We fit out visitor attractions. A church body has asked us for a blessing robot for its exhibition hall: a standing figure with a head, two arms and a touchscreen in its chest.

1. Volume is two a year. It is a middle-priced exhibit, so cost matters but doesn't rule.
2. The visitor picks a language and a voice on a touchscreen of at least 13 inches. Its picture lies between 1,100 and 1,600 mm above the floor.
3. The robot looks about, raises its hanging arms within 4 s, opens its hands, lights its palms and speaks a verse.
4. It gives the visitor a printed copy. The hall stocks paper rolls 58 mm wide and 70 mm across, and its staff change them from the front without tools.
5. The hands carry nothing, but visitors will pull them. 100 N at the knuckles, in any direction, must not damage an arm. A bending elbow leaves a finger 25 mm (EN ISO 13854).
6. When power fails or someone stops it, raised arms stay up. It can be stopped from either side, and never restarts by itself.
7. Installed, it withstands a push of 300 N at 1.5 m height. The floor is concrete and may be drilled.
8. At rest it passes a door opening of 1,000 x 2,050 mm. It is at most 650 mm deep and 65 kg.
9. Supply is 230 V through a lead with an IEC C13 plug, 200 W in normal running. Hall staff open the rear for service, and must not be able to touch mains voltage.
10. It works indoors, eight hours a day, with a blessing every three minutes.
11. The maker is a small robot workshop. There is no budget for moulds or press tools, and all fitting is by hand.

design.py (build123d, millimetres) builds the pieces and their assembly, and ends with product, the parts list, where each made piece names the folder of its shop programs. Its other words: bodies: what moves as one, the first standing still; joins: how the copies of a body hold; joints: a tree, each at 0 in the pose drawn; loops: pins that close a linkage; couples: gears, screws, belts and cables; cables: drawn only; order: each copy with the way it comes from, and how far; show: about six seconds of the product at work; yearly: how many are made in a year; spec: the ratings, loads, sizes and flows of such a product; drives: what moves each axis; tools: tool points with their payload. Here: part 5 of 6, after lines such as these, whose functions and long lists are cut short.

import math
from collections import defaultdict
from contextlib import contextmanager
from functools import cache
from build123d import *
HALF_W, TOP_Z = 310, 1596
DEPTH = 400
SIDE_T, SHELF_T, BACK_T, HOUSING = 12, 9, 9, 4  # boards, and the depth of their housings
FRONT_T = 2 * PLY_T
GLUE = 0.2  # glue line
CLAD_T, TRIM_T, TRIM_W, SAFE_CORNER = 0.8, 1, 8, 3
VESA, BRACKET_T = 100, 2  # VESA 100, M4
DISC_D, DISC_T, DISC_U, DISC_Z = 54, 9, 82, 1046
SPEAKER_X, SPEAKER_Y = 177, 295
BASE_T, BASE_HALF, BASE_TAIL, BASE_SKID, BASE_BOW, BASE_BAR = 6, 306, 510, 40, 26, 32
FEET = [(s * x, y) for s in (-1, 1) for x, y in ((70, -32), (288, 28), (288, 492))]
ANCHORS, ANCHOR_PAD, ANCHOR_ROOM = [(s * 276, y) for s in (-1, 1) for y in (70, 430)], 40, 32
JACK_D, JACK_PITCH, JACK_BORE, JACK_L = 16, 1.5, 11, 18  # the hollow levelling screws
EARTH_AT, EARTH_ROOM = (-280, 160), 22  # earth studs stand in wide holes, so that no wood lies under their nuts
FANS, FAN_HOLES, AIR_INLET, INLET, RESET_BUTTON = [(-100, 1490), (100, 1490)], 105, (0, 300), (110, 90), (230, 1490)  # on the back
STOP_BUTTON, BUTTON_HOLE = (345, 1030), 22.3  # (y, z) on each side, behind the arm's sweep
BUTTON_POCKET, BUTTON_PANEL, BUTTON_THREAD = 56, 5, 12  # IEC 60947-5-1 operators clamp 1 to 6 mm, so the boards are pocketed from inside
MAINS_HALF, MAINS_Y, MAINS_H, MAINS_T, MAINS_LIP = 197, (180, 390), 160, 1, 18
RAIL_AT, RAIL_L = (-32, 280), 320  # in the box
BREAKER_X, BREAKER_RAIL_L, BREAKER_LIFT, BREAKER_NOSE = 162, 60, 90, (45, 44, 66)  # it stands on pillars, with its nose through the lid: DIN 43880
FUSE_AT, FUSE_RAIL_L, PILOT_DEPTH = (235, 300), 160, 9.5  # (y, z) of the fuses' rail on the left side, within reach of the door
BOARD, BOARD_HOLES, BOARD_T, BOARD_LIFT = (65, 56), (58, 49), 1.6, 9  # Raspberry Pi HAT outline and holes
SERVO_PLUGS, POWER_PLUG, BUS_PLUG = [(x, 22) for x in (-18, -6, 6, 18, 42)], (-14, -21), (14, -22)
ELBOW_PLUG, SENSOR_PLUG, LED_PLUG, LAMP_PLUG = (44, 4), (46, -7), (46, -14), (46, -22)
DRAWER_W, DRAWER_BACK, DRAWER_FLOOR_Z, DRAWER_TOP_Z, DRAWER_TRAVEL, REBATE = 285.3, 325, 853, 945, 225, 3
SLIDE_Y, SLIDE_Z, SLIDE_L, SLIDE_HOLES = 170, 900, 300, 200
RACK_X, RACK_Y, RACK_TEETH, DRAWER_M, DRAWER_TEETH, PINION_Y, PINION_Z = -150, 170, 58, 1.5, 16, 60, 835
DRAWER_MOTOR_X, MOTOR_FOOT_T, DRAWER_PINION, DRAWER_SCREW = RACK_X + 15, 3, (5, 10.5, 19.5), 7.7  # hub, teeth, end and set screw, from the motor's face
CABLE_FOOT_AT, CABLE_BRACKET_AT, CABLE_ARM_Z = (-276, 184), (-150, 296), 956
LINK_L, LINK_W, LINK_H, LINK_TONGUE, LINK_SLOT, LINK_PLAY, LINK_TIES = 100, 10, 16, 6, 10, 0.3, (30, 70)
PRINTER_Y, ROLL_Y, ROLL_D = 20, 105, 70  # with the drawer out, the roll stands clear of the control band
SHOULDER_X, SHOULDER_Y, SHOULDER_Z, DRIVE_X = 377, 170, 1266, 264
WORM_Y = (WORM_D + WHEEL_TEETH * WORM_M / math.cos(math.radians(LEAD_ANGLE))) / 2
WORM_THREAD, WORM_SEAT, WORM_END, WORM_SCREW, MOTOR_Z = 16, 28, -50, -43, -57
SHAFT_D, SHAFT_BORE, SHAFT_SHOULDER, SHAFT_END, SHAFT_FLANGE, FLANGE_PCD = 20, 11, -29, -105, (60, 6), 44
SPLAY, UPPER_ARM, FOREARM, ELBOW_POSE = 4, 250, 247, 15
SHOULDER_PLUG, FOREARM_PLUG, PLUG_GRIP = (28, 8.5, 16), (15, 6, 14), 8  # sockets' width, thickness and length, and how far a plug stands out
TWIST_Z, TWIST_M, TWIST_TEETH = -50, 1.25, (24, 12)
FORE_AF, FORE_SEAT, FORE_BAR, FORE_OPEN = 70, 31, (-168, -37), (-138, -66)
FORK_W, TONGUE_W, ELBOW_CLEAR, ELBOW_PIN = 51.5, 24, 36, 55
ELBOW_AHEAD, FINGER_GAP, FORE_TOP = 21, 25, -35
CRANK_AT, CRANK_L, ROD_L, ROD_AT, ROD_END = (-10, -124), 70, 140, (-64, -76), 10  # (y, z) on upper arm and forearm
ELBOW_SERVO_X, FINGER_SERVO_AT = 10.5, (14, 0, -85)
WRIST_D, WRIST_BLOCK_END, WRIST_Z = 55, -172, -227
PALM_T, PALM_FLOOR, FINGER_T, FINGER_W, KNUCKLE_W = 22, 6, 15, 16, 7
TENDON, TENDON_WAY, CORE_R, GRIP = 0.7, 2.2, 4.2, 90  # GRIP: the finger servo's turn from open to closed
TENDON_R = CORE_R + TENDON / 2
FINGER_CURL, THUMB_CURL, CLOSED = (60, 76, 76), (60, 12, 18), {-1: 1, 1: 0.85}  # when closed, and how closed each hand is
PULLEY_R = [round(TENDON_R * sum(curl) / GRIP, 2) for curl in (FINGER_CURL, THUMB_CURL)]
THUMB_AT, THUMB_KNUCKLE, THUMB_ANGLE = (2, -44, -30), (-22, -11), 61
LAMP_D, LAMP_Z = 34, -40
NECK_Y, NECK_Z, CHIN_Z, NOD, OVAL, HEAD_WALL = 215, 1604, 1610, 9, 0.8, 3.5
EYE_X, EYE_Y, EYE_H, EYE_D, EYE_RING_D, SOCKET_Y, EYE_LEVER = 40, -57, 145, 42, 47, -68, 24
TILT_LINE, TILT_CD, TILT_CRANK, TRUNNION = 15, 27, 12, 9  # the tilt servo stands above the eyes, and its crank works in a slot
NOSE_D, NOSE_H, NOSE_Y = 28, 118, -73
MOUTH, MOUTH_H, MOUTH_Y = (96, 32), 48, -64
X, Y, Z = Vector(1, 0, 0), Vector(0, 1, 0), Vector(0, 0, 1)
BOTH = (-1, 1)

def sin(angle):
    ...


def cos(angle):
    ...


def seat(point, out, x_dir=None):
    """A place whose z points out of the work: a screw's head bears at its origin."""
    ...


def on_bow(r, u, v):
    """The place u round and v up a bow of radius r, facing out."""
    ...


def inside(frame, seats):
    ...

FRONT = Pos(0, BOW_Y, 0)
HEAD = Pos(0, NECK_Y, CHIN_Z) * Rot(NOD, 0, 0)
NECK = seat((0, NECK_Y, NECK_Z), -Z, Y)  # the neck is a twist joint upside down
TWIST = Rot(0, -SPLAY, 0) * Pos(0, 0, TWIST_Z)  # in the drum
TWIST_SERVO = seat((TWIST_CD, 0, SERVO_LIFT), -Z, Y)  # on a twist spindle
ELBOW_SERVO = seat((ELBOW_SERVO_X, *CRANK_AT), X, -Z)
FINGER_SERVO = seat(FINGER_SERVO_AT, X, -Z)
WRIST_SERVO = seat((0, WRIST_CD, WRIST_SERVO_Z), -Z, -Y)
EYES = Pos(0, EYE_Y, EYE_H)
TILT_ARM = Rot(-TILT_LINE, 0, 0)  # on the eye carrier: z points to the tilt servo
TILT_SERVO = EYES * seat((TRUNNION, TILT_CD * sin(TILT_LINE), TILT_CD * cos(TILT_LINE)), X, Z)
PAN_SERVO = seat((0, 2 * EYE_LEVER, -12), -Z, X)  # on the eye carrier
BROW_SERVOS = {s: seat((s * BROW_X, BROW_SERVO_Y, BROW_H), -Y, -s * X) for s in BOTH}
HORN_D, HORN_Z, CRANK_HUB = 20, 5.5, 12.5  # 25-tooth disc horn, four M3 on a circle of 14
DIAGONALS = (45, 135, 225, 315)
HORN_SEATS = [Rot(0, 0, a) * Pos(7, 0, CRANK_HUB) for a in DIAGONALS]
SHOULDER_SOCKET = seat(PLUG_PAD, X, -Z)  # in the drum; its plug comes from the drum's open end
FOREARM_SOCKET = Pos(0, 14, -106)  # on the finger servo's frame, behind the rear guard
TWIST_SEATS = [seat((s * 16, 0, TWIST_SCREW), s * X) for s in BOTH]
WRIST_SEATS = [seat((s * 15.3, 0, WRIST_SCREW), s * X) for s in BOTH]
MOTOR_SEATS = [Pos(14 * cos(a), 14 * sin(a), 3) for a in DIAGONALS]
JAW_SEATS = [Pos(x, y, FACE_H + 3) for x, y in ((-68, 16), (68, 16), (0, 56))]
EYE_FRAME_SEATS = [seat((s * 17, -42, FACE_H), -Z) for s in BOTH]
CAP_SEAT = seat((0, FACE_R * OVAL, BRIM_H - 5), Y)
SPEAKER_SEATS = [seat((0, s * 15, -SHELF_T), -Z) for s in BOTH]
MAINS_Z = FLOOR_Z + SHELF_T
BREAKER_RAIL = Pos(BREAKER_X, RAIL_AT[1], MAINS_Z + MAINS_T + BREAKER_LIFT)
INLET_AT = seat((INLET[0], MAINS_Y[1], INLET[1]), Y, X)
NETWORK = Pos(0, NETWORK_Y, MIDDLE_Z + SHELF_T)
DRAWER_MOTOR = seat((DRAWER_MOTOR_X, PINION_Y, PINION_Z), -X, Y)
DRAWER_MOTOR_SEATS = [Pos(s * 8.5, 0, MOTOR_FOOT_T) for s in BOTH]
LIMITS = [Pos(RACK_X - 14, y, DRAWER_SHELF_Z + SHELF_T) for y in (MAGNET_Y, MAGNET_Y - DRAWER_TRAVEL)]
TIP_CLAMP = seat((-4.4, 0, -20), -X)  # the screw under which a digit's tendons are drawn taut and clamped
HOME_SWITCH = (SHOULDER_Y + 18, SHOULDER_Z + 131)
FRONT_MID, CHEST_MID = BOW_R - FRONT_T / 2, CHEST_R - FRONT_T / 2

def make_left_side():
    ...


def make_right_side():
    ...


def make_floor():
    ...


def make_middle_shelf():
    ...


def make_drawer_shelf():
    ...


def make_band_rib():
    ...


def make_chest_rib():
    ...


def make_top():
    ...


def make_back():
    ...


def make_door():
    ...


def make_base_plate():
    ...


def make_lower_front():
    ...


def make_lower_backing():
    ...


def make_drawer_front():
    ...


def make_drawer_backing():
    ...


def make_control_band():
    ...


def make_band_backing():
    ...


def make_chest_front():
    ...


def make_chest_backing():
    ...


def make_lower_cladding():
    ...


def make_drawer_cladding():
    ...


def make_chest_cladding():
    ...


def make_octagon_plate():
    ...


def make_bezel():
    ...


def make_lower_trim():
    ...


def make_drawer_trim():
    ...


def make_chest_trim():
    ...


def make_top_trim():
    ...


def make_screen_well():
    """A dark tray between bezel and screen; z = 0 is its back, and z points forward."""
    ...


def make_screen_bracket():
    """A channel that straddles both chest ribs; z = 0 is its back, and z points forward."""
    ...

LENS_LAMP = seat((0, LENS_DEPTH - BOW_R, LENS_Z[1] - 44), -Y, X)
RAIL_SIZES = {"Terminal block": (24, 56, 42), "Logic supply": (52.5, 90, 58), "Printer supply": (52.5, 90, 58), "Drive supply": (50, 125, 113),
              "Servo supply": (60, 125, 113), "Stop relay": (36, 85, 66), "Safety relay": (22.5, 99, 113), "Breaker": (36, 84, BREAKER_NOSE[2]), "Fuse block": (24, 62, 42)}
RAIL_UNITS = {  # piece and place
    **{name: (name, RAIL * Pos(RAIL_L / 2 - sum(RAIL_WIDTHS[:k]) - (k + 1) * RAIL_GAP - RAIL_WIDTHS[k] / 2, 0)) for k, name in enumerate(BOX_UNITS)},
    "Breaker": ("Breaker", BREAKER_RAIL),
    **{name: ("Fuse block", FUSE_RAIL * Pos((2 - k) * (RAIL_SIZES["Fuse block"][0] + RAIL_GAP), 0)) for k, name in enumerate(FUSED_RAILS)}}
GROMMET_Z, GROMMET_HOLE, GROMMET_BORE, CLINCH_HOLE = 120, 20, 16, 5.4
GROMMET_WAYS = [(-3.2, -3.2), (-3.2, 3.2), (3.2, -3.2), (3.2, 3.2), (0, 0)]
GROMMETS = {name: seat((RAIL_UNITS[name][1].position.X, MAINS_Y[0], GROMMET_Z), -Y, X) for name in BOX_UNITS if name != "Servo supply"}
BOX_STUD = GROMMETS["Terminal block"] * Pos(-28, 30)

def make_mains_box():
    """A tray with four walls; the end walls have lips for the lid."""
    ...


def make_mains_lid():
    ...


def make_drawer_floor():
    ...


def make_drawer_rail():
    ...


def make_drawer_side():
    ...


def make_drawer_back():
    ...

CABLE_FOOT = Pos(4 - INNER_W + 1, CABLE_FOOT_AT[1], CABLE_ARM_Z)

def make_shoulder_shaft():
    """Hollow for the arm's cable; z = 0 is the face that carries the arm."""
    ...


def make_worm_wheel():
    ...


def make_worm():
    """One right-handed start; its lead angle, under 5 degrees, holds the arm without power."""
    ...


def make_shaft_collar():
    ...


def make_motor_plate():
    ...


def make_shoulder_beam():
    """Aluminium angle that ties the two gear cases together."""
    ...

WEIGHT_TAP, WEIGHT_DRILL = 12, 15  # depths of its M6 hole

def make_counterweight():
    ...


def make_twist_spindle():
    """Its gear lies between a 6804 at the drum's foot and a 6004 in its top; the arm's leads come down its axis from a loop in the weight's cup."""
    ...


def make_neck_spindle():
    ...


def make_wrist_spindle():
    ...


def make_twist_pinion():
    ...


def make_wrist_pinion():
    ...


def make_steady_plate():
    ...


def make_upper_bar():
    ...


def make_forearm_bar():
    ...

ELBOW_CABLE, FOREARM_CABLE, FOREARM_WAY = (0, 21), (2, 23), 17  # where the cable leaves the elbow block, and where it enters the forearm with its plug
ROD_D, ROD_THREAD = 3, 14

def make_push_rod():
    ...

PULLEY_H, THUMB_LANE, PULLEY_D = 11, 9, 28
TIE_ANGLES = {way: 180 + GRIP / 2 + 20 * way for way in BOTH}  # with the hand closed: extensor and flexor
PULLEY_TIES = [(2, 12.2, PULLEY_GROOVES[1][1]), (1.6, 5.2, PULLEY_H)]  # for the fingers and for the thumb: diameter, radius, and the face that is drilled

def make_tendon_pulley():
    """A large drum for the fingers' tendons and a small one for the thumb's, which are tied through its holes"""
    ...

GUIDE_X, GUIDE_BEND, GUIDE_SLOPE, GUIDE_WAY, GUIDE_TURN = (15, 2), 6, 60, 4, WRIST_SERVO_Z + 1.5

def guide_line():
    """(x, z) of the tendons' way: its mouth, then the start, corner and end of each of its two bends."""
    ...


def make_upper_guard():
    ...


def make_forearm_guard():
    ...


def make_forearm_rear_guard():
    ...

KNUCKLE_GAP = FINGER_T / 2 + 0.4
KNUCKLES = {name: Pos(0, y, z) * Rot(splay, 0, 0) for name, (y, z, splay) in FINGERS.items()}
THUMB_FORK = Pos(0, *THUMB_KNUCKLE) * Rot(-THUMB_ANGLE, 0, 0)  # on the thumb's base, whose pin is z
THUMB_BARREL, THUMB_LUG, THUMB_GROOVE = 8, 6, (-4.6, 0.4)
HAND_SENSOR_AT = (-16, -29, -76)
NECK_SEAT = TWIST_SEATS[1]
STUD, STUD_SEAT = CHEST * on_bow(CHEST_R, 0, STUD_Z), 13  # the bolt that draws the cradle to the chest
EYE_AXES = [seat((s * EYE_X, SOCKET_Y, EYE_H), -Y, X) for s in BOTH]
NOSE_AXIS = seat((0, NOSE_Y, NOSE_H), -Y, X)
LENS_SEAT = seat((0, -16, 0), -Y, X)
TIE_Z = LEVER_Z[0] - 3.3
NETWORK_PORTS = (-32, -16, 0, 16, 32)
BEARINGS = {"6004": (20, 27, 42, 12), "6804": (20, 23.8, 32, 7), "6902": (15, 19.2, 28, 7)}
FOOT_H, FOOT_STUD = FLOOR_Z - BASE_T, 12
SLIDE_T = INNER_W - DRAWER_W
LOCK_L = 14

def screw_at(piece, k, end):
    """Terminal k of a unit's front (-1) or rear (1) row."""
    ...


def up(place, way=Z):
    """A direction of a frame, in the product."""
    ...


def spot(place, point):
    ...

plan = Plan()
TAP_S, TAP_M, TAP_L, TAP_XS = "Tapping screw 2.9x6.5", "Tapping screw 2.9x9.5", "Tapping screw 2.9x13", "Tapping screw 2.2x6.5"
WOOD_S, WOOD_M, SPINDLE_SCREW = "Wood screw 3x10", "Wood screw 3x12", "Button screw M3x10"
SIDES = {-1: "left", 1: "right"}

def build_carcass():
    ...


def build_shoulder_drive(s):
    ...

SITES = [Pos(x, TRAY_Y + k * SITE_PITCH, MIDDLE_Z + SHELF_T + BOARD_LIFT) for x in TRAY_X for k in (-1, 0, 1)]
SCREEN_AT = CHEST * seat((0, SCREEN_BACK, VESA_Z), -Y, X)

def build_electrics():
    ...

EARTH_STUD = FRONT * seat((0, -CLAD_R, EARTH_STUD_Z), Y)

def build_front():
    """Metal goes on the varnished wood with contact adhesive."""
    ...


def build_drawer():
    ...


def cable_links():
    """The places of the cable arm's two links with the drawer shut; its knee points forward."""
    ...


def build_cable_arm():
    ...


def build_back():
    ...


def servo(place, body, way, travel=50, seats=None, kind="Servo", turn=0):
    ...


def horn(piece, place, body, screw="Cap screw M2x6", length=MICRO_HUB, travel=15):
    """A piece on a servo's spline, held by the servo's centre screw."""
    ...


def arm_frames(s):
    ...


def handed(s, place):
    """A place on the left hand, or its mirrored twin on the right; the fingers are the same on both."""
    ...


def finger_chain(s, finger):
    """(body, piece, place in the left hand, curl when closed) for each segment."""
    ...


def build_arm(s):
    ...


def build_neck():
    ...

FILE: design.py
def build_head():
    plan.screw("Wing nut", [STUD * Pos(0, 0, GLUE + CLAD_T)])
    plan.body, eyes, rise, ahead = "neck", HEAD * EYES, up(HEAD), up(HEAD, -Y)
    jaw = plan.put("Jaw", HEAD, Z, 40)
    plan.screw(SPINDLE_SCREW, [NECK * NECK_SEAT], 70)
    plan.put("Mouth matrix", HEAD * seat((0, MOUTH_Y, MOUTH_H), -Y, X), ahead, 30, glue=jaw)
    with plan.group("face"):
        face = plan.put("Face shell", HEAD)
        with plan.group("eye set"):
            post = plan.put("Eye frame", HEAD)
            tilt = servo(HEAD * TILT_SERVO, "tilt crank", X, 20, kind="Micro servo", turn=90 - TILT_LINE)
            tilt_crank = HEAD * TILT_SERVO * Rot(0, 0, 90 - TILT_LINE)
            tilt_lever = horn("Tilt crank", tilt_crank, "tilt crank")
            with plan.group("carrier", "eye tilt"):
                plan.put("Eye carrier", eyes)
                pan = servo(eyes * PAN_SERVO, "eye crank", -rise, 30, kind="Micro servo")
                lever = horn("Eye crank", eyes * PAN_SERVO, "eye crank")
            plan.step(["@carrier"], [-12 * rise, -60 * ahead])
            for s in BOTH:
                plan.put("Pin 3x16", eyes * seat((1 + s / 2, 0, 0), s * X), [16.5 * s * X, 40 * ahead], press=post)
            plan.put("Pin 3x8", tilt_crank * Pos(0, TILT_CRANK, 0.6), X, 20, "tilt crank", press=tilt_lever)
            brows = {s: servo(HEAD * BROW_SERVOS[s], f"{SIDES[s]} eyebrow", ahead, 30, kind="Micro servo") for s in BOTH}
            for s in BOTH:
                at_eye, body = eyes * Pos(s * EYE_X, 0, 0), f"{SIDES[s]} eye"
                ball = plan.put("Eyeball", at_eye, ahead, 45, body)
                plan.put("Pin 3x16", at_eye * Pos(0, 0, -8), rise, 60, body, press=ball)
                plan.put("Eye lens", at_eye * LENS_SEAT, ahead, 15, body, glue=ball)
                plan.hinge(body, "eye tilt", at_eye, [-30, 30] if s < 0 else None)
            plan.put("Eye tie bar", eyes * Pos(0, EYE_LEVER, TIE_Z), X, 120, "eye tie bar")
            plan.put("Pin 3x8", eyes * Pos(0, EYE_LEVER, TIE_Z - 4.7), -rise, 40, "eye crank", press=lever)
            for s in BOTH:
                plan.screw(TAP_M, [eyes * seat((s * EYE_X, EYE_LEVER, TIE_Z - 0.2), -Z)], body=f"{SIDES[s]} eye")
        plan.step(["@eye set"], [0.2 * rise, -26 * ahead, 100 * rise])
        plan.screw(TAP_M, inside(HEAD, EYE_FRAME_SEATS))
        for s, ring_at in zip(BOTH, EYE_AXES):
            plan.put("Eye ring", HEAD * ring_at, ahead, 20, glue=face)
            body = f"{SIDES[s]} eyebrow"
            horn(f"{SIDES[s].title()} eyebrow", HEAD * BROW_SERVOS[s], body, travel=45)
            plan.hinge(body, "neck", HEAD * BROW_SERVOS[s], [-40, 40], -s * Z)
            plan.drive(body, brows[s], 0.15, 0.25, 200)
        with plan.group("nose"):
            nose = plan.put("Nose", HEAD * NOSE_AXIS, glue=face)
            plan.put("Nose lamp", HEAD * NOSE_AXIS * Pos(0, 0, 2), -ahead, 20, glue=nose)
        plan.step(["@nose"], ahead, 20)
    plan.step(["@face"], rise, 30)
    plan.screw(TAP_M, inside(HEAD, JAW_SEATS), 100)
    plan.put("Head cap", HEAD, rise, 30)
    plan.screw(TAP_M, [HEAD * CAP_SEAT])
    plan.body = "cabinet"
    plan.hinge("eye tilt", "neck", eyes, [-15, 15], X)
    plan.hinge("tilt crank", "neck", HEAD * TILT_SERVO)
    plan.loops.append({"between": ["eye tilt", "tilt crank"], "type": "slot", "at": tuple(spot(tilt_crank, (0, TILT_CRANK, 7))), "axis": tuple(X), "along": tuple(up(eyes * TILT_ARM))})
    plan.drive("eye tilt", tilt, 0.15, 0.25, 400)
    plan.hinge("eye tie bar", "left eye", eyes * Pos(-EYE_X, EYE_LEVER, TIE_Z))
    plan.hinge("eye crank", "eye tilt", eyes * PAN_SERVO)
    plan.loops.append({"between": ["eye tie bar", "right eye"], "at": tuple(spot(eyes, (EYE_X, EYE_LEVER, TIE_Z))), "axis": tuple(rise)})
    plan.loops.append({"between": ["eye tie bar", "eye crank"], "type": "slot", "at": tuple(spot(eyes, (0, EYE_LEVER, TIE_Z))), "axis": tuple(rise), "along": tuple(-ahead)})
    plan.drive("left eye", pan, 0.15, 0.25, 400)


build_carcass()
for hand_side in BOTH:
    build_shoulder_drive(hand_side)
build_electrics()
build_drawer()
build_cable_arm()
build_neck()
build_front()
build_head()
for hand_side in BOTH:
    build_arm(hand_side)
build_back()


# ---------------------------------------------------------------- cables

# Supply: the fused inlet feeds the breaker (230 V, 6 A), and that the four supplies. All that carries 230 V is shut in the mains box; the breaker
#   is tested and reset through the lid.
# Earth: from the inlet to the terminal block, whose foot earths the rail; on to both metal-cased supplies, and to a stud each on box, base plate and lower cladding.
# Each low-voltage rail leaves the box in one feed that bears its supply's whole current (FEEDS), to a fuse block of its own on the left side,
#   whose ways are bridged below; each lead from there has a fuse to suit its cores (FUSES).
#   5 V 6.5 A, logic supply, load 5.6 A: network switch, three computers and, through them, sensors, switches and mouth matrix.
#   24 V 2.5 A, printer supply, load 1.8 A: printer and stop circuit.
#   12 V 15 A, drive supply, peak 11.2 A: screen, amplifier and fans; switched by the stop relay, the two motor drivers.
#   6 V 30 A, servo supply, peak 24.9 A: switched by the stop relay, the three servo boards. It is set to 6.4 V, since fuses and leads drop 0.4 V at peak.
# Motor driver 1: both shoulder motors (limited to 4 A each), with their encoders in the same cable. Motor driver 2: drawer motor (limited to 0.6 A).
# Servo boards 1 and 2, one an arm, fed by 2.5 mm2 on a 2.5 mm2 terminal: twist, finger and wrist servos (2 A each, on 3 A plugs and 0.33 mm2), elbow
#   servo (4 A, on a 10 A plug and 0.82 mm2), palm lamp and hand sensor (0.2 mm2). All plugs are keyed, and each has its own resettable fuse.
#   The six leads, 17 wires in a circle of 9 mm, twist along the hollow shoulder shaft and end in an 18-way plug inside the drum's cover: the arm comes
#   off there. From its socket the elbow's lead and a braid of 11 wires (9.6 mm side by side) rise into the weight's cup and drop down the twist
#   spindle's axis; the braid goes on through a loop behind the elbow to a 12-way plug in the forearm. The wires are threaded through shaft and
#   spindle with their contacts bare, and the drum's two housings are clicked on afterward; the forearm's plug passes both elbow blocks.
# Servo board 3: neck (2 A), eye tilt, eye pan and eyebrow servos (0.6 A each), nose and waist lamp; the head's leads go through the neck's spindle.
# Computer 1, amplifier and printer. Computer 2: motor drivers, arms' boards, home and limit switches, and the safety relay's
#   signal contact. Computer 3: head's board, mouth, presence sensors. The three talk over Ethernet, through the network switch.
# All signals are 3.3 V: the ranger runs on 3.3 V, the switches and the optical sensor have open-collector outputs, and the mouth takes 3.3 V I2C.
# Stop: either side's button opens both channels of the safety relay, which drops the stop relay and tells computer 2 to end the blessing.
#   Releasing the button does nothing; power returns only with the reset button, and motion only with a new choice on the screen.
# The worms hold the shoulders without power. Elbows and upper-arm twists have no brake yet, and need friction discs.
# The looms are tied to the shelves, the beam and the drawer's cable arm; the ties aren't drawn

# Rail: its loads in the order of the block's ways, each with its fuse in A and its cores in mm2
FUSES = {
    "5 V": {"computer 1": (2.5, 0.75), "computer 2": (2.5, 0.75), "computer 3": (3.15, 0.75), "network switch": (1, 0.25)},
    "24 V": {"printer": (2, 0.75), "safety relay": (1, 0.25)},
    "12 V": {"screen": (2, 0.75), "amplifier": (2, 0.75), "left fan": (0.5, 0.25), "right fan": (0.5, 0.25)},
    "12 V switched": {"shoulder driver": (10, 1.5), "drawer driver": (1, 0.25)},
    "6 V switched": {"left arm": (12.5, 2.5), "right arm": (12.5, 2.5), "head": (6.3, 1.5)},
}
FEEDS = {"5 V": ("Logic supply", 1.5), "24 V": ("Printer supply", 0.75), "12 V": ("Drive supply", 2.5), "12 V switched": ("Stop relay", 2.5), "6 V switched": ("Stop relay", 4)}
TWIN_D = {0.25: 3, 0.75: 4, 1.5: 5, 2.5: 6, 4: 7}  # outside of a twisted pair of thin-walled wires, plus and return

# The arms' leads have no sheath: they are ETFE wires of 1.14 (0.2 mm2), 1.32 (0.33 mm2) and 1.8 mm (0.82 mm2), twisted in twos and threes
SERVO_LEAD, ELBOW_LEAD, LAMP_LEAD, SENSOR_LEAD, FOREARM_BRAID = 2.9, 3.9, 2.3, 2.5, 5.7
LEAD, WIRE = 3, 1.4  # a signal lead, and a single wire
GREY, DARK, RED, BLUE, EARTH = "grey rubber", "black rubber", "red rubber", "blue rubber", "green rubber"
CORES = {-1: "orange rubber", 0: RED, 1: DARK}  # signal, supply and ground of a servo
RISER_Y, BAY_Y = 352, 140  # the looms rise behind the drawer, and before the mains box


def run(body, frame, *points):
    return [(body, spot(frame, p)) for p in points]


def fixed(*points):
    return [("cabinet", Vector(p)) for p in points]


def bundle(trunk, count, spread):
    """Leads that lie side by side round a trunk line."""
    ways = [(q - p).normalized() for (_, p), (_, q) in zip(trunk, trunk[1:])]
    leads = []
    for k in range(count):
        off = up(seat((0, 0, 0), ways[0]) * Rot(0, 0, 360 * k / count), X) * spread
        leads.append([])
        for (body, p), before, after in zip(trunk, ways[:1] + ways, ways + ways[-1:]):
            mitre_plane = before + after
            corner = off - before * (off.dot(mitre_plane) / before.dot(mitre_plane))
            leads[-1].append((body, p + corner))
            off = corner - after * corner.dot(after)
    return leads


def terminal(name, k, end, rise=45):
    """Out of screw k of a unit on a rail; end 1 is the rear row in the box, and the upper row of a fuse block."""
    piece, place = RAIL_UNITS[name]
    return run("cabinet", place * screw_at(piece, k, end), (0, 0, 0), (0, 0, rise))


def through_wall(name, k):
    """From a front terminal through that unit's grommet, into the bay before the box."""
    hole = spot(GROMMETS[name], (*GROMMET_WAYS[k], 0))
    start = terminal(name, k, -1)
    over = hole.Z if start[0][1].Z < hole.Z - 20 else hole.Z + 40
    return level(start, over) + fixed(*[(hole.X, hole.Y + 18, z) for z in sorted({over, hole.Z}, reverse=True)], (hole.X, BAY_Y - 7 * k, hole.Z))


def out_of_box(name, k, z):
    """Out of the box, and up to height z before it."""
    way = through_wall(name, k)
    return way + level(way[-1:] * 2, z)[1:]


def from_fuse(load, z):
    """Out of a load's fuse, and up or down the left side to height z."""
    rail = next(rail for rail, loads in FUSES.items() if load in loads)
    k = list(FUSES[rail]).index(load)
    start = terminal(rail, k, 1, 22 + 4 * k)
    return TWIN_D[FUSES[rail][load][1]], RED if "switched" in rail else DARK, start + level(start[1:] * 2, z)[1:]


def fused(load, z, way):
    """A load's lead, up through the middle shelf's left window."""
    d, finish, start = from_fuse(load, z)
    plan.cable(d, finish, start + way)


def plug(site, point, rise=30, height=0):
    """Up from a plug on one of the boards."""
    return run("cabinet", SITES[site] * Pos(*point, BOARD_T + height), (0, 0, 0), (0, 0, rise))


def harness(site, at, way, cores=tuple(CORES)):
    """Single wires from the pins of a plug on a servo board, side by side along a way."""
    for k, (core, wire) in enumerate(zip(cores, bundle(way, len(cores), 0.85))):
        plan.cable(WIRE, CORES[core], plug(site, (at[0] + 2.5 * (k - (len(cores) - 1) / 2), at[1]), 22) + wire)


def level(points, z):
    """The same two points, with the second at height z."""
    return [points[0], ("cabinet", Vector(points[1][1].X, points[1][1].Y, z))]


def link(d, finish, start, end, z, *between):
    plan.cable(d, finish, level(start, z) + fixed(*between) + level(end, z)[::-1])


def riser(start, x, z, top):
    """From a board back to the rear wall, and up behind the drawer."""
    return level(start, z) + fixed((x, RISER_Y, z), (x, RISER_Y, top))


def header(computer, k):
    return plug(6 + computer, (-22 + 4 * k, 24.5), height=8.5)


def driver(site, x):
    return plug(site, (x, -22.5), height=10 if site == 5 else 11)


def to_board(end, z):
    """Down on a board from height z."""
    return level(end, z)[::-1]


def up_behind(x, z, top):
    """Back over the boards, and up behind the drawer."""
    return fixed((x, RISER_Y, z), (x, RISER_Y, top))


def wire_mains():
    high = MAINS_Z + MAINS_H - 12
    live, earth = (spot(INLET_AT, (x, 0, -28)) for x in (6, -6))
    mains_in = run("cabinet", BREAKER_RAIL, (0, 63, 30), (0, RAIL_SIZES["Breaker"][1] / 2, 30))
    plan.cable(5, DARK, fixed(live, live - 19 * Y, (live.X, live.Y - 19, mains_in[0][1].Z)) + mains_in)
    plan.cable(3, EARTH, fixed(earth, earth - 24 * Y, (earth.X, earth.Y - 24, high - 40)) + level(terminal("Terminal block", 3, 1), high - 40)[::-1])
    for k, name in enumerate(("Logic supply", "Printer supply", "Drive supply", "Servo supply")):
        x, z = 6 * k - 9, high - 5 * (3 - k)
        way = run("cabinet", BREAKER_RAIL, (x, -RAIL_SIZES["Breaker"][1] / 2, 30), (x, -62 - 5 * k, 30)) + fixed((BREAKER_X - 50, RAIL_AT[1] - 62 - 5 * k, z))
        plan.cable(5, DARK, way + level(terminal(name, 3, 1), z)[::-1])
    for k, name in enumerate(("Drive supply", "Servo supply")):
        link(3, EARTH, terminal("Terminal block", 1 + k, 1), terminal(name, 2, 1), high - 4 * k)
    plan.cable(3, EARTH, level(terminal("Terminal block", 2, -1), BOX_STUD.position.Z) + run("cabinet", BOX_STUD, (0, 0, -36), (0, 0, -14)))
    plan.cable(3, EARTH, out_of_box("Terminal block", 0, 170) + fixed((EARTH_AT[0], BAY_Y, 170), (*EARTH_AT, 120), (*EARTH_AT, FOOT_H + 20)))
    plan.cable(3, EARTH, out_of_box("Terminal block", 1, 170) + run("cabinet", EARTH_STUD, (0, 0, 150), (0, 0, 16)))
    for k, (supply, rail) in enumerate((("Drive supply", "12 V switched"), ("Servo supply", "6 V switched"))):
        link(TWIN_D[FEEDS[rail][1]], RED, terminal(supply, 0, -1), terminal("Stop relay", 2 + k, 1), high + 4 - 4 * k)
    for k, (rail, (source, cores)) in enumerate(FEEDS.items()):
        z, fuse = 214 - 8 * k, terminal(rail, 0, -1, 28)
        x, y = tuple(fuse[1][1])[:2]
        way = out_of_box(source, 3 if rail == "6 V switched" else 1 - (source == "Stop relay"), z)
        plan.cable(TWIN_D[cores], RED if "switched" in rail else DARK, way + fixed((x, way[-1][1].Y, z), (x, y, z)) + fuse[::-1])


def wire_stop():
    high = MAINS_Z + MAINS_H - 20
    d, finish, supply = from_fuse("safety relay", 360)
    into_box = fixed((-230, BAY_Y, 360), (-230, BAY_Y, GROMMET_Z)) + run("cabinet", GROMMETS["Safety relay"], (0, 0, 30), (0, 0, -16), (0, high - GROMMET_Z, -16))
    plan.cable(d, finish, supply + into_box + level(terminal("Safety relay", 0, 1), high)[::-1])
    for k in range(2):  # the stop relay's coil, and its mirror contact
        link(LEAD, DARK, terminal("Safety relay", 2 + k, 1), terminal("Stop relay", k, 1), high - 4 * k)
    y, z = STOP_BUTTON
    for k, s in enumerate(BOTH):
        plan.cable(4, DARK, out_of_box("Safety relay", k, 548) + up_behind(s * 122, 548, z) + fixed((s * 200, y, z), (s * (HALF_W - 45), y, z)))
    x, z = RESET_BUTTON
    plan.cable(LEAD, DARK, out_of_box("Safety relay", 2, 554) + up_behind(130, 554, 1400) + fixed((x, 310, 1400), (x, 310, z), (x, DEPTH - 45, z)))
    plan.cable(LEAD, GREY, out_of_box("Safety relay", 3, 500) + to_board(header(1, 11), 500))


def wire_supplies():
    for k, load in enumerate(("left arm", "right arm", "head")):
        fused(load, 490 + 7 * k, to_board(plug(k, POWER_PLUG), 490 + 7 * k))
    for k, load in enumerate(("shoulder driver", "drawer driver", "amplifier")):
        fused(load, 512 + 6 * k, to_board(driver(3 + k, -16), 512 + 6 * k))
    for k in range(3):
        fused(f"computer {k + 1}", 530 + 5 * k, to_board(plug(6 + k, (-19.5, -24.5), height=3.2), 530 + 5 * k))
        link(4, BLUE, plug(6 + k, (44, 18), height=15), run("cabinet", NETWORK, (NETWORK_PORTS[2 + k], 0, 22), (NETWORK_PORTS[2 + k], 0, 50)), 500 + 5 * k)
    fused("network switch", 490, to_board(run("cabinet", NETWORK, (-38, 15, 24), (-38, 15, 50)), 490))
    for (x, z), side in zip(FANS, SIDES.values()):
        fused(f"{side} fan", 565, up_behind(x * 0.45, 565, z - 110) + fixed((x, 378, z - 90), (x, 378, z - 60)))
    fused("screen", 572, up_behind(-95, 572, 1150) + run("cabinet", SCREEN_AT, (-95, -50, -70), (-95, -50, 0)))
    fused("printer", 580, up_behind(-255, 580, 1000) + along_cable_arm(0))
    for k, (site, computer) in enumerate(((0, 1), (1, 1), (2, 2), (3, 1), (4, 1), (5, 0))):
        end = plug(site, BUS_PLUG) if site < 3 else plug(site, (0, 23.5), height=8.5) if site < 5 else driver(5, 0)
        link(3, GREY, header(computer, k), end, 474 + 3 * k)


def along_cable_arm(k):
    """One of the printer's two leads: tied on both links, arched over each pivot, and down into the drawer."""
    inner, outer = cable_links()
    y, tied, arch = 4.4 * k - 2.2, LINK_H / 2 + 2, LINK_H / 2 + 22
    floor, printer = DRAWER_FLOOR_Z + SHELF_T + 30, PRINTER_Y + 20 + 10 * k
    way = run("cabinet", CABLE_FOOT, (14 + y, 50, arch), (14 + y, y, arch))
    way += run("cable arm", inner, (LINK_TIES[0], y, tied), (LINK_TIES[1], y, tied), (LINK_L - y, y, arch))
    way += run("cable forearm", outer, (LINK_TIES[0], y, tied), (LINK_TIES[1], y, tied), (LINK_L, y, arch))
    x, bracket = CABLE_BRACKET_AT[0] + 40 - y, CABLE_BRACKET_AT[1] + 8 + y
    return way + run("drawer", Location(), (x, bracket, CABLE_ARM_Z + arch), (x, bracket, floor), (x, printer, floor), (-52, printer, floor))

def wire_cabinet():
    for s in BOTH:
        motor = Vector(s * DRIVE_X, SHOULDER_Y + WORM_Y, SHOULDER_Z + MOTOR_Z - 104)
        plan.cable(5, DARK, riser(driver(3, 8 + 6 * s), s * 235, 560, 1050) + fixed(motor - 55 * Z, motor))
        switch = Vector(s * (HALF_W - 34), *HOME_SWITCH)
        plan.cable(3, DARK, riser(header(1, 7 + s), s * 222, 575, switch.Z) + fixed(switch - 54 * s * X, switch))
        x, y = s * SPEAKER_X, SPEAKER_Y + 42
        plan.cable(LEAD, DARK, riser(driver(5, 10 + 4 * s), s * 160, 590, 1520) + fixed((x, y, 1560), (x, y + 2, TOP_Z + 5), (x, y + 6, TOP_Z + 18), (x, y - 5, TOP_Z + 24)))
    for x, start, z in ((95, plug(6, (44, -18), height=15), 605), (75, plug(6, (-4, -25)), 612)):  # touch by USB
        plan.cable(5, DARK, riser(start, x, z, 1150) + run("cabinet", SCREEN_AT, (x, -50, -70), (x, -50, 0)))
    plan.cable(3, DARK, level(driver(4, 12), 620) + fixed((-45, PINION_Y, 700), (-45, PINION_Y, PINION_Z)) + run("cabinet", DRAWER_MOTOR, (0, 0, -66)))
    for k, at in enumerate(LIMITS):
        plan.cable(LEAD, DARK, riser(header(1, 9 + k), -190 - 8 * k, 630, 836) + run("cabinet", at, (-26 - 8 * k, 0, 13), (-4, 0, 13)))
    harness(2, LAMP_PLUG, riser(plug(2, LAMP_PLUG), 0, 640, 1058)[1:] + run("cabinet", FRONT * LENS_LAMP, (0, 0, -150), (0, 0, 0)), (0, -1))
    for s, depth in ((-1, 6.5), (1, 4)):
        at = FRONT * on_bow(FRONT_MID, s * DISC_U, DISC_Z) * Pos(0, 0, FRONT_T / 2 - DISC_T - depth)
        plan.cable(3, DARK, riser(header(2, 7 + s), s * 20, 650, DISC_Z) + run("cabinet", at, (0, 0, -120), (0, 0, 0)))
    plan.cable(4, DARK, riser(plug(6, (44, 0), height=15), -248, 660, 1000) + along_cable_arm(1))


def wire_arm(s):
    side, site = SIDES[s], (s + 1) // 2
    drum, upper, fore, hand = arm_frames(s)
    shoulder, twist, elbow, wrist = (f"{side} {name}" for name in ("shoulder", "twist", "elbow", "wrist"))
    over = SITES[site].position + Vector(0, 19, 100 - 12 * site)
    trunk = fixed(over - 30 * Z, over, (s * 190, RISER_Y, over.Z), (s * 190, RISER_Y, 1150), (s * 150, SHOULDER_Y, 1190), (s * 150, SHOULDER_Y, SHOULDER_Z))
    wire_y, face = SHOULDER_PLUG[1] / 2, SHOULDER_PLUG[2] + PLUG_GRIP
    trunk += run(shoulder, drum, (-165, 0, 0), (-36, 0, 0), (-26, -23.5, -20), (26.5, -23.5, -20)) + run(shoulder, drum * SHOULDER_SOCKET, (0, wire_y, face + 16.5), (0, wire_y, face))
    plugs = [(SERVO_LEAD, at) for at in SERVO_PLUGS[:3]] + [(LAMP_LEAD, LAMP_PLUG), (SENSOR_LEAD, SENSOR_PLUG), (ELBOW_LEAD, ELBOW_PLUG)]
    for (d, at), lead in zip(plugs, bundle(trunk, len(plugs), 3.3)):
        plan.cable(d, DARK, plug(site, at, 22) + lead)

    def from_socket(z, reach):
        return run(shoulder, drum * SHOULDER_SOCKET, (-z, wire_y, 0), (-z, wire_y, -reach))

    def down_spindle(way, y, top):
        """Up past the top bearing, over in the cup, and down the spindle."""
        return run(shoulder, drum, (*way, 2), (*way, top + TWIST_Z)) + run(shoulder, drum * TWIST, (0, y, top)) + run(twist, upper, (0, s * y, -88))

    slack = run(shoulder, drum, (-20, 18, -4), (-20, 18, 22), (-20, -24, 22))  # enough to lay the cover aside
    plan.cable(SERVO_LEAD, DARK, from_socket(-6, 11) + slack + run(shoulder, drum * TWIST * TWIST_SERVO, (-25, 0, -33), (-10, 0, -33)))
    way = from_socket(10, 15) + run(shoulder, drum, (-28, 8, 15)) + down_spindle((-2, 28), 3, 118)
    plan.cable(ELBOW_LEAD, DARK, way + run(twist, upper * ELBOW_SERVO, (-26, 0, -32), (-10, 0, -32)))
    way = from_socket(4, 19.5) + run(shoulder, drum, (-33.5, 5, 9)) + down_spindle((4, 31.7), -2.4, 123)
    loop = run(twist, upper, (*ELBOW_CABLE, -116), (*ELBOW_CABLE, ELBOW_CLEAR - UPPER_ARM), (s * 26, 56, -231))
    loop += run(elbow, fore, (s * 26, 58, FORE_TOP + 17), (*FOREARM_CABLE, FORE_TOP), (*FOREARM_CABLE, FORE_OPEN[1] + 6))
    face = FOREARM_PLUG[2] + PLUG_GRIP
    plan.cable(FOREARM_BRAID, GREY, way + loop + run(elbow, fore * FOREARM_SOCKET, (0, FOREARM_PLUG[1] / 2 + 1, face + 8), (0, FOREARM_PLUG[1] / 2 + 1, face)))

    def from_forearm(x, reach):
        return run(elbow, fore * FOREARM_SOCKET, (x, FOREARM_PLUG[1] / 2, 0), (x, FOREARM_PLUG[1] / 2, -reach))

    plan.cable(SERVO_LEAD, DARK, from_forearm(-5.5, 11) + run(elbow, fore * FINGER_SERVO, (32, 14, -38), (-23, 16, -36.5), (-10, 0, -32)))
    plan.cable(SERVO_LEAD, DARK, from_forearm(5, 10) + run(elbow, fore * WRIST_SERVO, (-4, 0, -38)))
    for y, ends in ((-1, [(-3, -1.6, -24), (-6, 0, LAMP_Z), (PALM_T / 2 - 2.5, 0, LAMP_Z)]), (1, [(-3, 1.6, -24), (-8, -24, -52), (-13, -29, -58), (-13, -29, HAND_SENSOR_AT[2] + 8.9)])):
        way = run(elbow, fore, (-19, 17 + y, -123 - 1.5 * y), (-15, 1.3 * y, -130), (-15, 1.3 * y, -167), (-3, 1.3 * y, -174)) + run(wrist, fore, (-3, 1.3 * y, WRIST_Z))
        plan.cable(LAMP_LEAD if y < 0 else SENSOR_LEAD, DARK, from_forearm(1.5 * y - 0.5, 15.5 + 1.5 * y) + way + [(wrist, (hand * handed(s, Pos(p))).position) for p in ends])


def string_hand(s):
    """A flexor and an extensor to each digit, from opposite sides of the pulley; in the wrist's spindle they run in a PTFE liner."""
    side, fore, hand = SIDES[s], *arm_frames(s)[2:]
    mouth, _, first, _, _, second, end = guide_line()

    def on_hand(body, frame, *points):
        return [(body, (hand * handed(s, frame * Pos(p))).position) for p in points]

    def round_core(body, place, curl, way):
        """Where a tendon lies on a knuckle's core; the flexor just lifts off it when the joint is fully bent."""
        half = curl * CLOSED[s] / 2
        wrap = math.degrees(math.asin(TENDON_R / KNUCKLE_GAP)) - way * half
        turns = (wrap / 2, -wrap / 2) if wrap > 10 else ()
        return [p for a in turns for p in on_hand(body, place * Rot(0, half - way * a, 0), (way * TENDON_R / cos(wrap / 2), 0, 0))]

    def on_pulley(thumb, way, z):
        """From a tie round its drum to where the tendon leaves; the thumb's then pass over the large flange."""
        r, (_, tie_r, _), tie = PULLEY_R[thumb], PULLEY_TIES[thumb], TIE_ANGLES[way] + GRIP * (CLOSED[s] - 1)
        start, leave = way * tie % 360, math.degrees(math.acos(r / (FINGER_SERVO_AT[2] - mouth.Y)))
        steps = math.ceil((start - leave) / 35)
        step = (start - leave) / steps
        lay = [(tie_r, start), *[(r / cos(step / 2), start - (k + 0.5) * step) for k in range(1 - thumb, steps)]]
        points = run(f"{side} fingers", fore * FINGER_SERVO, *[(reach * cos(a), way * reach * sin(a), z) for reach, a in lay])
        return points + (run(f"{side} elbow", fore * FINGER_SERVO, (PULLEY_D / 2 + 1, 0.75 * way * r, z - 0.4)) if thumb else [])

    plan.cable(GUIDE_WAY, "white plastic", run(f"{side} elbow", fore, (end.X, 0, end.Y)) + run(f"{side} wrist", fore, (end.X, 0, -FOREARM - 14)))
    for k, finger in enumerate(("thumb", "index", "middle", "ring", "little")):
        for way in BOTH:
            x, lane = way * TENDON / 2, (k - 2) * 0.6
            points = on_pulley(k == 0, way, 3.6 + lane if k else THUMB_LANE)
            points += run(f"{side} elbow", fore, *[(p.X + lane, x, p.Y) for p in (mouth, first, second)])
            points += run(f"{side} wrist", fore, (end.X + lane, x, -FOREARM - 16))
            chain = finger_chain(s, finger)
            on = f"{side} wrist"
            if finger == "thumb":
                groove = Pos(*THUMB_AT) * Pos(0, 0, sum(THUMB_GROOVE) / 2)
                points += on_hand(on, groove, (x, 26, 0), (x, 14, 0), (x, KNUCKLE_GAP, 0))
                on, _, base, curl = chain.pop(0)
                points += round_core(on, groove * Rot(0, 0, curl * CLOSED[s]) * Rot(-90, 0, 0), curl, way)
                points += on_hand(on, base * THUMB_FORK, (x, 0, 16.5))
            else:
                points += on_hand(on, KNUCKLES[finger], (x, 0, 27))
            for body, piece, place, curl in chain:
                points += on_hand(on, place * Rot(0, curl * CLOSED[s], 0), (x, 0, KNUCKLE_GAP))
                points += round_core(body, place, curl, way) + on_hand(body, place, (x, 0, -KNUCKLE_GAP))
                on = body
            plan.cable(TENDON, "white plastic", points + on_hand(on, place, (x, 0, -15), (-6.2, x, -15), (-6.4, x, -18), tuple(TIP_CLAMP.position + Vector(0, x, 1.4))))


def wire_head():
    over = SITES[2].position + Vector(0, 19, 112)
    trunk = fixed(over - 30 * Z, over, (-110, RISER_Y, over.Z), (-110, RISER_Y - 14, 1100), (-110, RISER_Y - 14, 1400), (-30, NECK_Y, 1460), (0, NECK_Y - 2, 1520))
    trunk += run("neck", NECK, (0, 0, 45), (0, 0, -40)) + run("neck", HEAD, (0, 14, 62), (0, 22, 112))
    leads = bundle(trunk, 6, 3.3)
    tails = [(6, run("cabinet", NECK * TWIST_SERVO, (-30, 0, -60), (-26, 0, -33), (-10, 0, -33))),
             (11, run("neck", HEAD, (-24, 14, 150), (-26, 0, 188)) + run("neck", HEAD * TILT_SERVO, (15, 0, -38), (14, 0, -26))),
             (11, run("neck", HEAD, (6, 36, 130), (6, 30, 154)) + run("eye tilt", HEAD * EYES * PAN_SERVO, (6, 6, -22))),
             *[(11, run("neck", HEAD, (s * 40, 20, 140)) + run("neck", HEAD * BROW_SERVOS[s], (6, 0, -56), (6, 0, -26))) for s in BOTH]]
    for k, (lead, (count, tail)) in enumerate(zip(leads, tails)):
        harness(2, SERVO_PLUGS[k], lead[:count] + tail)
    harness(2, LED_PLUG, trunk + run("neck", HEAD, (24, 4, 120), (14, -40, 117), (8, -62, NOSE_H), (1.5, -68, NOSE_H), (0, NOSE_Y + 2, NOSE_H)), BOTH)
    mouth = level(header(2, 10), over.Z) + leads[5][2:10] + run("neck", HEAD, (0, -8, 76), (0, -24, MOUTH_H), (0, MOUTH_Y + 13.9, MOUTH_H))
    for finish, wire in zip((RED, DARK, GREY, GREY), bundle(mouth, 4, 0.8)):  # supply, ground, data and clock
        plan.cable(1, finish, wire)


wire_mains()
wire_stop()
wire_supplies()
wire_cabinet()
wire_head()
for hand_side in BOTH:
    wire_arm(hand_side)
    string_hand(hand_side)

# ---------------------------------------------------------------- pieces

PLY, PRINT, NYLON, TREAD, FLAT_BAR = "plywood", "PETG", "PA12", "aluminium 5052-H32", "aluminium 6061-T6"
WHITE, BLACK, WOOD = "white plastic", "black plastic", "beech"
MADE = {
    (PLY, WOOD): ["Left side", "Right side", "Floor", "Middle shelf", "Drawer shelf", "Band rib", "Chest rib", "Top", "Back", "Door", "Lower front", "Drawer front",
                  "Control band", "Chest front", "Lower backing", "Drawer backing", "Band backing", "Chest backing", "Drawer floor", "Drawer rail", "Drawer side", "Drawer back"],
    (TREAD, "aluminium"): ["Lower cladding", "Drawer cladding", "Chest cladding", "Octagon plate", "Lower trim", "Drawer trim", "Chest trim", "Top trim", "Upper guard",
                           "Forearm guard", "Forearm rear guard", "Screen bracket", "Motor plate", "Mains box", "Mains lid"],
    (TREAD, "#23282c paint"): ["Screen well"],
    (FLAT_BAR, "aluminium"): ["Upper bar", "Forearm bar", "Shoulder beam", "Tendon pulley"],
    ("aluminium 7075-T6", "aluminium"): ["Wrist spindle"],
    ("stainless steel 304", "stainless steel"): ["Bezel", "Push rod"],
    ("mild steel S235", "black paint"): ["Base plate"],
    ("steel C45", "steel"): ["Shoulder shaft", "Worm"],
    ("free-cutting steel 11SMnPb30", "nickel"): ["Counterweight", "Shaft collar"],
    ("alloy steel 42CrMo4", "steel"): ["Twist spindle", "Neck spindle", "Twist pinion", "Wrist pinion"],
    ("phosphor bronze", "bronze"): ["Worm wheel", "Steady plate"],
    (PRINT, WHITE): ["Shoulder flange", "Shoulder drum", "Drum cover", "Weight cup", "Shoulder block", "Elbow block", "Forearm block", "Wrist tube", "Wrist hub",
                     "Left hand cover", "Right hand cover", "Jaw", "Face shell", "Head cap", "Eye frame", "Eye tie bar", "Eye crank", "Tilt crank",
                     "Gear case left", "Gear case right", "Board tray", "Motor foot", "Roll trough", "Lamp holder"],
    (PRINT, BLACK): ["Shoulder ring", "Elbow servo frame", "Elbow crank", "Finger servo frame", "Neck cradle", "Eye ring", "Eye lens", "Left eyebrow", "Right eyebrow",
                     "Ranger disc", "Optical disc"],
    (PRINT, "#b4b8be plastic"): ["Eyeball"],
    (PRINT, "#dcd8ff plastic"): ["Nose"],
    (PRINT, "#ff3c64 plastic"): ["Red lens"],
    (NYLON, WHITE): ["Left palm", "Right palm", "Thumb base", "Finger root", "Finger middle", "Finger tip", "Eye carrier", "Drawer rack", "Tendon guide",
                     "Cable link", "Cable arm foot", "Cable arm bracket"],
    ("acetal (POM)", WHITE): ["Drawer pinion"],
    ("FR4", "green"): ["Servo board"],
}


def tapped(d, pitch, seats, z0, z1, male=False):
    return [{"male": male, "d": d, "pitch": pitch, "from": tuple(spot(s, (0, 0, z0))), "to": tuple(spot(s, (0, 0, z1)))} for s in seats]


HERE = [Location()]
THREADS = {
    "Shoulder shaft": tapped(5, 0.8, [Rot(0, 0, a) * Pos(FLANGE_PCD / 2, 0) for a in DIAGONALS], 0, -SHAFT_FLANGE[1]),
    "Base plate": tapped(6, 1, [Pos(*p) for p in FEET], 0, BASE_T) + tapped(JACK_D, JACK_PITCH, [Pos(*p) for p in ANCHORS], 0, BASE_T) + tapped(4, 0.7, [Pos(*EARTH_AT)], 0, BASE_T),
    **{name: tapped(3, 0.5, TWIST_SEATS, -6, -10.5) for name in ("Twist spindle", "Neck spindle")},
    "Wrist spindle": tapped(3, 0.5, WRIST_SEATS, -5.3, -10.3),
    "Counterweight": tapped(6, 1, HERE, 0, WEIGHT_TAP),
    "Drawer pinion": tapped(3, 0.5, [seat((0, 0, DRAWER_SCREW), X)], 8, 2),
    "Push rod": tapped(3, 0.5, HERE, ROD_END - 4, ROD_END - 4 + ROD_THREAD, True) + tapped(3, 0.5, HERE, ROD_L - ROD_END + 4, ROD_L - ROD_END + 4 - ROD_THREAD, True),
}


def unit_of(name, grams, finish=BLACK, **more):
    return {"bought": name, "grams": grams, "finish": finish, **more}


def servo_of(kind, name, grams, output_grams=3):
    threads = tapped(2, 0.4, HERE, 3.5, -2) if kind == "Micro servo" else tapped(3, 0.5, HERE, 4, -4)
    return {kind: unit_of(name, grams), f"{kind} output": unit_of(name, output_grams, "brass", threads=threads)}


def flat_seats(seats):
    return [Pos(s.position.X, s.position.Y) for s in seats]


SHOULDER_MOTOR = "planetary gear motor 36 mm, 12 V 3 A, 0.6 N m at 270 rpm, with Hall encoder"
DRAWER_GEARMOTOR = "spur gear motor 25 mm, 12 V 0.5 A, 0.4 N m at 40 rpm"
SLIDE, HINGE, LOCK = "ball slide 300 x 35 x 12.7", "butt hinge 60 x 52", "cam lock 19 mm"
BOUGHT = {
    **{f"Tapping screw {size}": {"bought": f"TAPPING {size}"} for size in ("2.2x6.5", "2.9x9.5", "2.9x13", "3.5x9.5", "3.5x19", "4.2x13", "4.2x16", "4.2x19")},
    TAP_S: {"bought": "TAPPING 2.9x6.5", "finish": "blackened steel"},
    **{f"Wood screw {size}": {"bought": f"WOOD {size}"} for size in ("3x10", "3x12")},
    **{f"Cap screw {size}": {"bought": f"ISO4762 {size}"} for size in ("M2x6", "M3x8", "M3x12", "M3x30", "M4x16", "M5x12", "M5x80", "M5x100", "M6x16")},
    **{f"Button screw {size}": {"bought": f"ISO7380 {size}"} for size in ("M3x6", "M3x8", "M3x10", "M3x16", "M4x8", "M4x14", "M4x16", "M4x40", "M6x25")},
    "Button screw M4x20": {"bought": "ISO7380 M4x20", "finish": "zinc steel"},
    **{f"Set screw {size}": {"bought": f"ISO4026 {size}"} for size in ("M3x6", "M4x4", "M5x6")},
    **{f"Lock nut {size}": {"bought": f"ISO10511 {size}"} for size in ("M4", "M5", "M6")},
    **{f"Washer {size}": {"bought": f"ISO7089 {size}"} for size in ("M5", "M6")},
    "Wide washer M6": unit_of("wide washer ISO 7093, M6, 18 x 1.6", 2.8, "zinc steel"),
    "Ring tag": unit_of("crimp ring terminal M4, 1.5 mm2", 0.3, "tin", material="copper"),
    "Nut M4": {"bought": "ISO4032 M4"},
    "Nut M5": {"bought": "ISO4032 M5"},
    "Clinch nut": {"bought": "CLINCH M4"},
    "Dowel": {"bought": "ISO2338 4x16"},
    "Circlip": unit_of("circlip DIN 471, 20 x 1.2", 1.3, "blackened steel", material="spring steel", flexible=True),
    "Sleeve": unit_of("steel spacer sleeve 8 x 5.3 x 6", 1.3, "zinc steel"),
    **{f"{unit} grommet": unit_of(f"membrane grommet for a 20 mm hole, 2 mm web, pierced for the leads of the {unit.lower()}", 1.5, "black rubber", material="rubber") for unit in GROMMETS},
    **{f"Loom {half}": unit_of(f"keyed latching {half}, 18 ways at 3 mm, 5 A a way, for 0.2 to 0.82 mm2", 4) for half in ("socket", "plug")},
    **{f"Forearm {half}": unit_of(f"keyed latching {half}, 12 ways at 2 mm, 3 A a way, for 0.2 to 0.33 mm2", 1.2) for half in ("socket", "plug")},
    **{f"Pin 3x{length}": unit_of(f"grooved pin ISO 8745, 3 x {length}", round(0.055 * length, 1), "steel") for length in (8, 16, 28)},
    **{f"Bearing {size} {part} ring": {"bought": f"BEARING {size}"} for size in BEARINGS for part in ("inner", "outer")},
    "Shoulder screw": unit_of("shoulder screw ISO 7379, 6 x 55, M5", 16, "steel", threads=tapped(5, 0.8, HERE, -ELBOW_PIN, -ELBOW_PIN - 9.5, True)),
    "Weld stud": unit_of("aluminium weld stud ISO 13918, M4 x 16", 0.6, "aluminium", material=TREAD, threads=tapped(4, 0.7, HERE, 1.5, 16, True)),
    "Servo horn": unit_of("aluminium disc horn, 25 teeth, four M3", 3, "aluminium", material=FLAT_BAR, threads=tapped(3, 0.5, flat_seats(HORN_SEATS), HORN_Z, HORN_Z - 3)),
    "Switch nut": {"bought": "ISO4035 M12x1"},
    "Nut M3": {"bought": "ISO4032 M3"},
    "Bolt M8x25": {"bought": "ISO4017 M8x25", "finish": "brass"},
    "Wing nut": {"bought": "DIN315 M8", "finish": "brass"},
    "Bumper ring": {"bought": "ORING 64x4"},
    "Magnet": {"bought": "MAGNET 6x3"},
    "Nose lamp": {"bought": "LED 5", "finish": "clear"},
    "Nail": unit_of("round head nail 1.4 x 8", 0.15, "steel"),
    "Key": unit_of("parallel key DIN 6885 6 x 4 x 20", 3.5, "steel"),
    "Foot": unit_of("levelling foot 36 mm with rubber pad, self-locking stud M6 x 12", 16, threads=tapped(6, 1, HERE, FOOT_H, FOOT_H + FOOT_STUD, True)),
    "Levelling screw": unit_of("hollow levelling screw M16 x 1.5, 11 bore for an M10 anchor", 25, "zinc steel", threads=tapped(JACK_D, JACK_PITCH, HERE, 1, JACK_L, True)),
    "Elbow bush": unit_of("flanged bronze bush 6 x 8 x 8", 2, "bronze", material="sintered bronze"),
    "Rod end": unit_of("rod end M3, 3 mm eye", 1.5, threads=tapped(3, 0.5, HERE, ROD_END + 5, ROD_END - 5)),
    **servo_of("Servo", "standard servo, 6 V 2 A, 1.9 N m, 180 degrees", 57),
    **servo_of("Wrist servo", "standard servo, 6 V 2 A, 1.9 N m, 270 degrees", 57),
    **servo_of("Elbow servo", "standard brushless servo, 6 V 4 A, 5.9 N m, 180 degrees", 80),
    **servo_of("Micro servo", "micro servo with metal gears, 6 V 0.6 A, 0.25 N m", 13, 0.5),
    "Shoulder motor": unit_of(SHOULDER_MOTOR, 400, "steel", threads=tapped(3, 0.5, flat_seats(MOTOR_SEATS), 0, -7)),
    "Shoulder motor shaft": unit_of(SHOULDER_MOTOR, 12, "steel"),
    "Drawer motor": unit_of(DRAWER_GEARMOTOR, 95, "steel", threads=tapped(3, 0.5, flat_seats(DRAWER_MOTOR_SEATS), 0, -7)),
    "Drawer motor shaft": unit_of(DRAWER_GEARMOTOR, 2.3, "steel"),
    "Slide channel": unit_of(SLIDE, 150, "zinc steel", threads=tapped(4, 0.7, [Pos(s * SLIDE_HOLES / 2, 0) for s in BOTH], 0, 4.5)),
    "Slide runner": unit_of(SLIDE, 130, "zinc steel", threads=tapped(4, 0.7, [Pos(s * SLIDE_HOLES / 2 - 20, 0) for s in BOTH], SLIDE_T, SLIDE_T - 4)),
    "Hinge leaf": unit_of(HINGE, 30, "zinc steel"),
    "Hinge door leaf": unit_of(HINGE, 24, "zinc steel"),
    "Lock": unit_of(LOCK, 22, "chrome", threads=tapped(19, 1, HERE, 0, 0.1 - LOCK_L, True)),
    "Lock plug": unit_of(LOCK, 12, "chrome"),
    "Lock cam": unit_of(LOCK, 16, "zinc steel"),
    "Lock nut M19": unit_of("ring nut M19 x 1", 5, "zinc steel", threads=tapped(19, 1, HERE, 0, 3)),
    "Lamp": unit_of("LED lamp module 34 mm, warm white, 6 V 1 W", 7, "#fff2d8 plastic"),
    "Mouth matrix": unit_of("red LED matrix 24 x 8 with IS31FL3731 drivers, 3.3 V I2C, 5 V 0.5 A", 42, "#3a2022 plastic"),
    "Hand sensor": unit_of("optical proximity sensor with red indicator, 3.3 V", 3),
    "Home switch": unit_of("diffuse optical proximity switch M12, 50 mm range, 5 V, open collector", 25, threads=tapped(12, 1, HERE, 0, -34, True)),  # sees the counterweight, 24 mm off
    "Limit switch": unit_of("Hall proximity sensor, 5 V, open collector", 6),  # the rack's magnet passes 1.5 mm from it
    "Ranger": unit_of("ultrasonic ranger HC-SR04P, 3.3 V", 9, "aluminium"),
    "Optical sensor": unit_of("infrared distance switch, 5 V, open collector", 4),
    "Loudspeaker": unit_of("loudspeaker box 4 ohm 5 W", 220, threads=tapped(4, 0.7, SPEAKER_SEATS, -SHELF_T, -SHELF_T - 10)),
    "Touchscreen": unit_of("open-frame touch monitor 15 inch, 12 V 15 W", 2300, "#5d6675 plastic", threads=tapped(4, 0.7, list(GridLocations(VESA, VESA, 2, 2)), 0, 9)),
    "Printer": unit_of("thermal printer 58 mm with cutter and paper sensor, 24 V 1.5 A", 350),
    "Paper roll": unit_of("thermal paper roll 58 x 70", 170, "white plastic", prop=True),
    "Fan": unit_of("fan 120 x 25 with filter, 12 V 2 W", 130),
    "Mains inlet": unit_of("IEC C14 inlet with switch and fuse, 230 V 4 A", 35),
    "Stop button": unit_of("latching emergency stop button 22 mm, two break contacts, 24 V", 50, "red plastic", threads=tapped(22.2, 1, HERE, 0, -BUTTON_THREAD, True)),
    "Reset button": unit_of("push button 22 mm, 24 V", 30, "blue plastic", threads=tapped(22.2, 1, HERE, 0, -BUTTON_THREAD, True)),
    "Stop button nut": unit_of("ring nut for a 22 mm button", 3, threads=tapped(22.2, 1, HERE, 0, 6)),
    **{name: unit_of(f"top-hat rail EN 60715 35 x 7.5 x {length}", round(0.33 * length), "zinc steel")
       for name, length in (("Mounting rail", RAIL_L), ("Breaker rail", BREAKER_RAIL_L), ("Fuse rail", FUSE_RAIL_L))},
    "Pillar": unit_of("hexagon spacer M4 x 90, 8 across", 37, "zinc steel", threads=tapped(4, 0.7, HERE, 0, 10) + tapped(4, 0.7, HERE, BREAKER_LIFT, BREAKER_LIFT - 10)),
    "Breaker": unit_of("residual-current breaker, 230 V 6 A 30 mA", 190, "light grey plastic"),
    "Logic supply": unit_of("power supply 230 V to 5 V 6.5 A", 190, "dark grey plastic"),
    "Printer supply": unit_of("power supply 230 V to 24 V 2.5 A", 190, "dark grey plastic"),
    "Drive supply": unit_of("power supply 230 V to 12 V 15 A", 650, "aluminium"),
    "Servo supply": unit_of("power supply 230 V to 6 V 30 A, adjustable to 6.6 V", 800, "aluminium"),
    "Stop relay": unit_of("contactor, 24 V coil, 2 poles 32 A, with mirror contact", 200, "light grey plastic"),
    "Terminal block": unit_of("earth terminal block, 8 ways", 45, "green plastic"),
    "Fuse block": unit_of("fuse terminal block 5 x 20, 4 ways with return, bridged, 32 A", 60, "light grey plastic"),
    "Safety relay": unit_of("safety relay 24 V, two channels, monitored manual reset, signal contact", 150, "yellow plastic"),
    "Network switch": unit_of("Ethernet switch, 5 ports, 5 V 0.4 A", 70),
    "Computer": unit_of("single-board computer 85 x 56, 5 V 1.5 A", 45, "green plastic"),
    "Motor driver": unit_of("dual H-bridge board, 12 V 10 A, 3.3 V logic, with current sensing and encoder inputs", 35, "red plastic"),
    "Amplifier": unit_of("stereo amplifier board, 12 V 2 x 5 W", 25, "blue plastic"),
}


def copies(name, piece):
    return [place * piece for place in plan.places[name]]


if __name__ == "__main__":
    assembly = Compound(children=[
        *copies("Left side", make_left_side()),  # Left side
        *copies("Right side", make_right_side()),  # Right side
        *copies("Floor", make_floor()),  # Floor
        *copies("Middle shelf", make_middle_shelf()),  # Middle shelf
        *copies("Drawer shelf", make_drawer_shelf()),  # Drawer shelf
        *copies("Band rib", make_band_rib()),  # Band rib
        *copies("Chest rib", make_chest_rib()),  # Chest rib
        *copies("Top", make_top()),  # Top
        *copies("Back", make_back()),  # Back
        *copies("Door", make_door()),  # Door
        *copies("Lower front", make_lower_front()),  # Lower front
        *copies("Drawer front", make_drawer_front()),  # Drawer front
        *copies("Control band", make_control_band()),  # Control band
        *copies("Chest front", make_chest_front()),  # Chest front
        *copies("Lower backing", make_lower_backing()),  # Lower backing
        *copies("Drawer backing", make_drawer_backing()),  # Drawer backing
        *copies("Band backing", make_band_backing()),  # Band backing
        *copies("Chest backing", make_chest_backing()),  # Chest backing
        *copies("Drawer floor", make_drawer_floor()),  # Drawer floor
        *copies("Drawer rail", make_drawer_rail()),  # Drawer rail
        *copies("Drawer side", make_drawer_side()),  # Drawer side
        *copies("Drawer back", make_drawer_back()),  # Drawer back
        *copies("Lower cladding", make_lower_cladding()),  # Lower cladding
        *copies("Drawer cladding", make_drawer_cladding()),  # Drawer cladding
        *copies("Chest cladding", make_chest_cladding()),  # Chest cladding
        *copies("Octagon plate", make_octagon_plate()),  # Octagon plate
        *copies("Lower trim", make_lower_trim()),  # Lower trim
        *copies("Drawer trim", make_drawer_trim()),  # Drawer trim
        *copies("Chest trim", make_chest_trim()),  # Chest trim
        *copies("Top trim", make_top_trim()),  # Top trim
        *copies("Upper guard", make_upper_guard()),  # Upper guard
        *copies("Forearm guard", make_forearm_guard()),  # Forearm guard
        *copies("Forearm rear guard", make_forearm_rear_guard()),  # Forearm rear guard
        *copies("Screen bracket", make_screen_bracket()),  # Screen bracket
        *copies("Motor plate", make_motor_plate()),  # Motor plate
        *copies("Mains box", make_mains_box()),  # Mains box
        *copies("Mains lid", make_mains_lid()),  # Mains lid
        *copies("Screen well", make_screen_well()),  # Screen well
        *copies("Upper bar", make_upper_bar()),  # Upper bar
        *copies("Forearm bar", make_forearm_bar()),  # Forearm bar
        *copies("Shoulder beam", make_shoulder_beam()),  # Shoulder beam
        *copies("Tendon pulley", make_tendon_pulley()),  # Tendon pulley
        *copies("Wrist spindle", make_wrist_spindle()),  # Wrist spindle
        *copies("Bezel", make_bezel()),  # Bezel
        *copies("Push rod", make_push_rod()),  # Push rod
        *copies("Base plate", make_base_plate()),  # Base plate
        *copies("Shoulder shaft", make_shoulder_shaft()),  # Shoulder shaft
        *copies("Worm", make_worm()),  # Worm
        *copies("Counterweight", make_counterweight()),  # Counterweight
        *copies("Shaft collar", make_shaft_collar()),  # Shaft collar
        *copies("Twist spindle", make_twist_spindle()),  # Twist spindle
        *copies("Neck spindle", make_neck_spindle()),  # Neck spindle
        *copies("Twist pinion", make_twist_pinion()),  # Twist pinion
        *copies("Wrist pinion", make_wrist_pinion()),  # Wrist pinion
        *copies("Worm wheel", make_worm_wheel()),  # Worm wheel
        *copies("Steady plate", make_steady_plate()),  # Steady plate
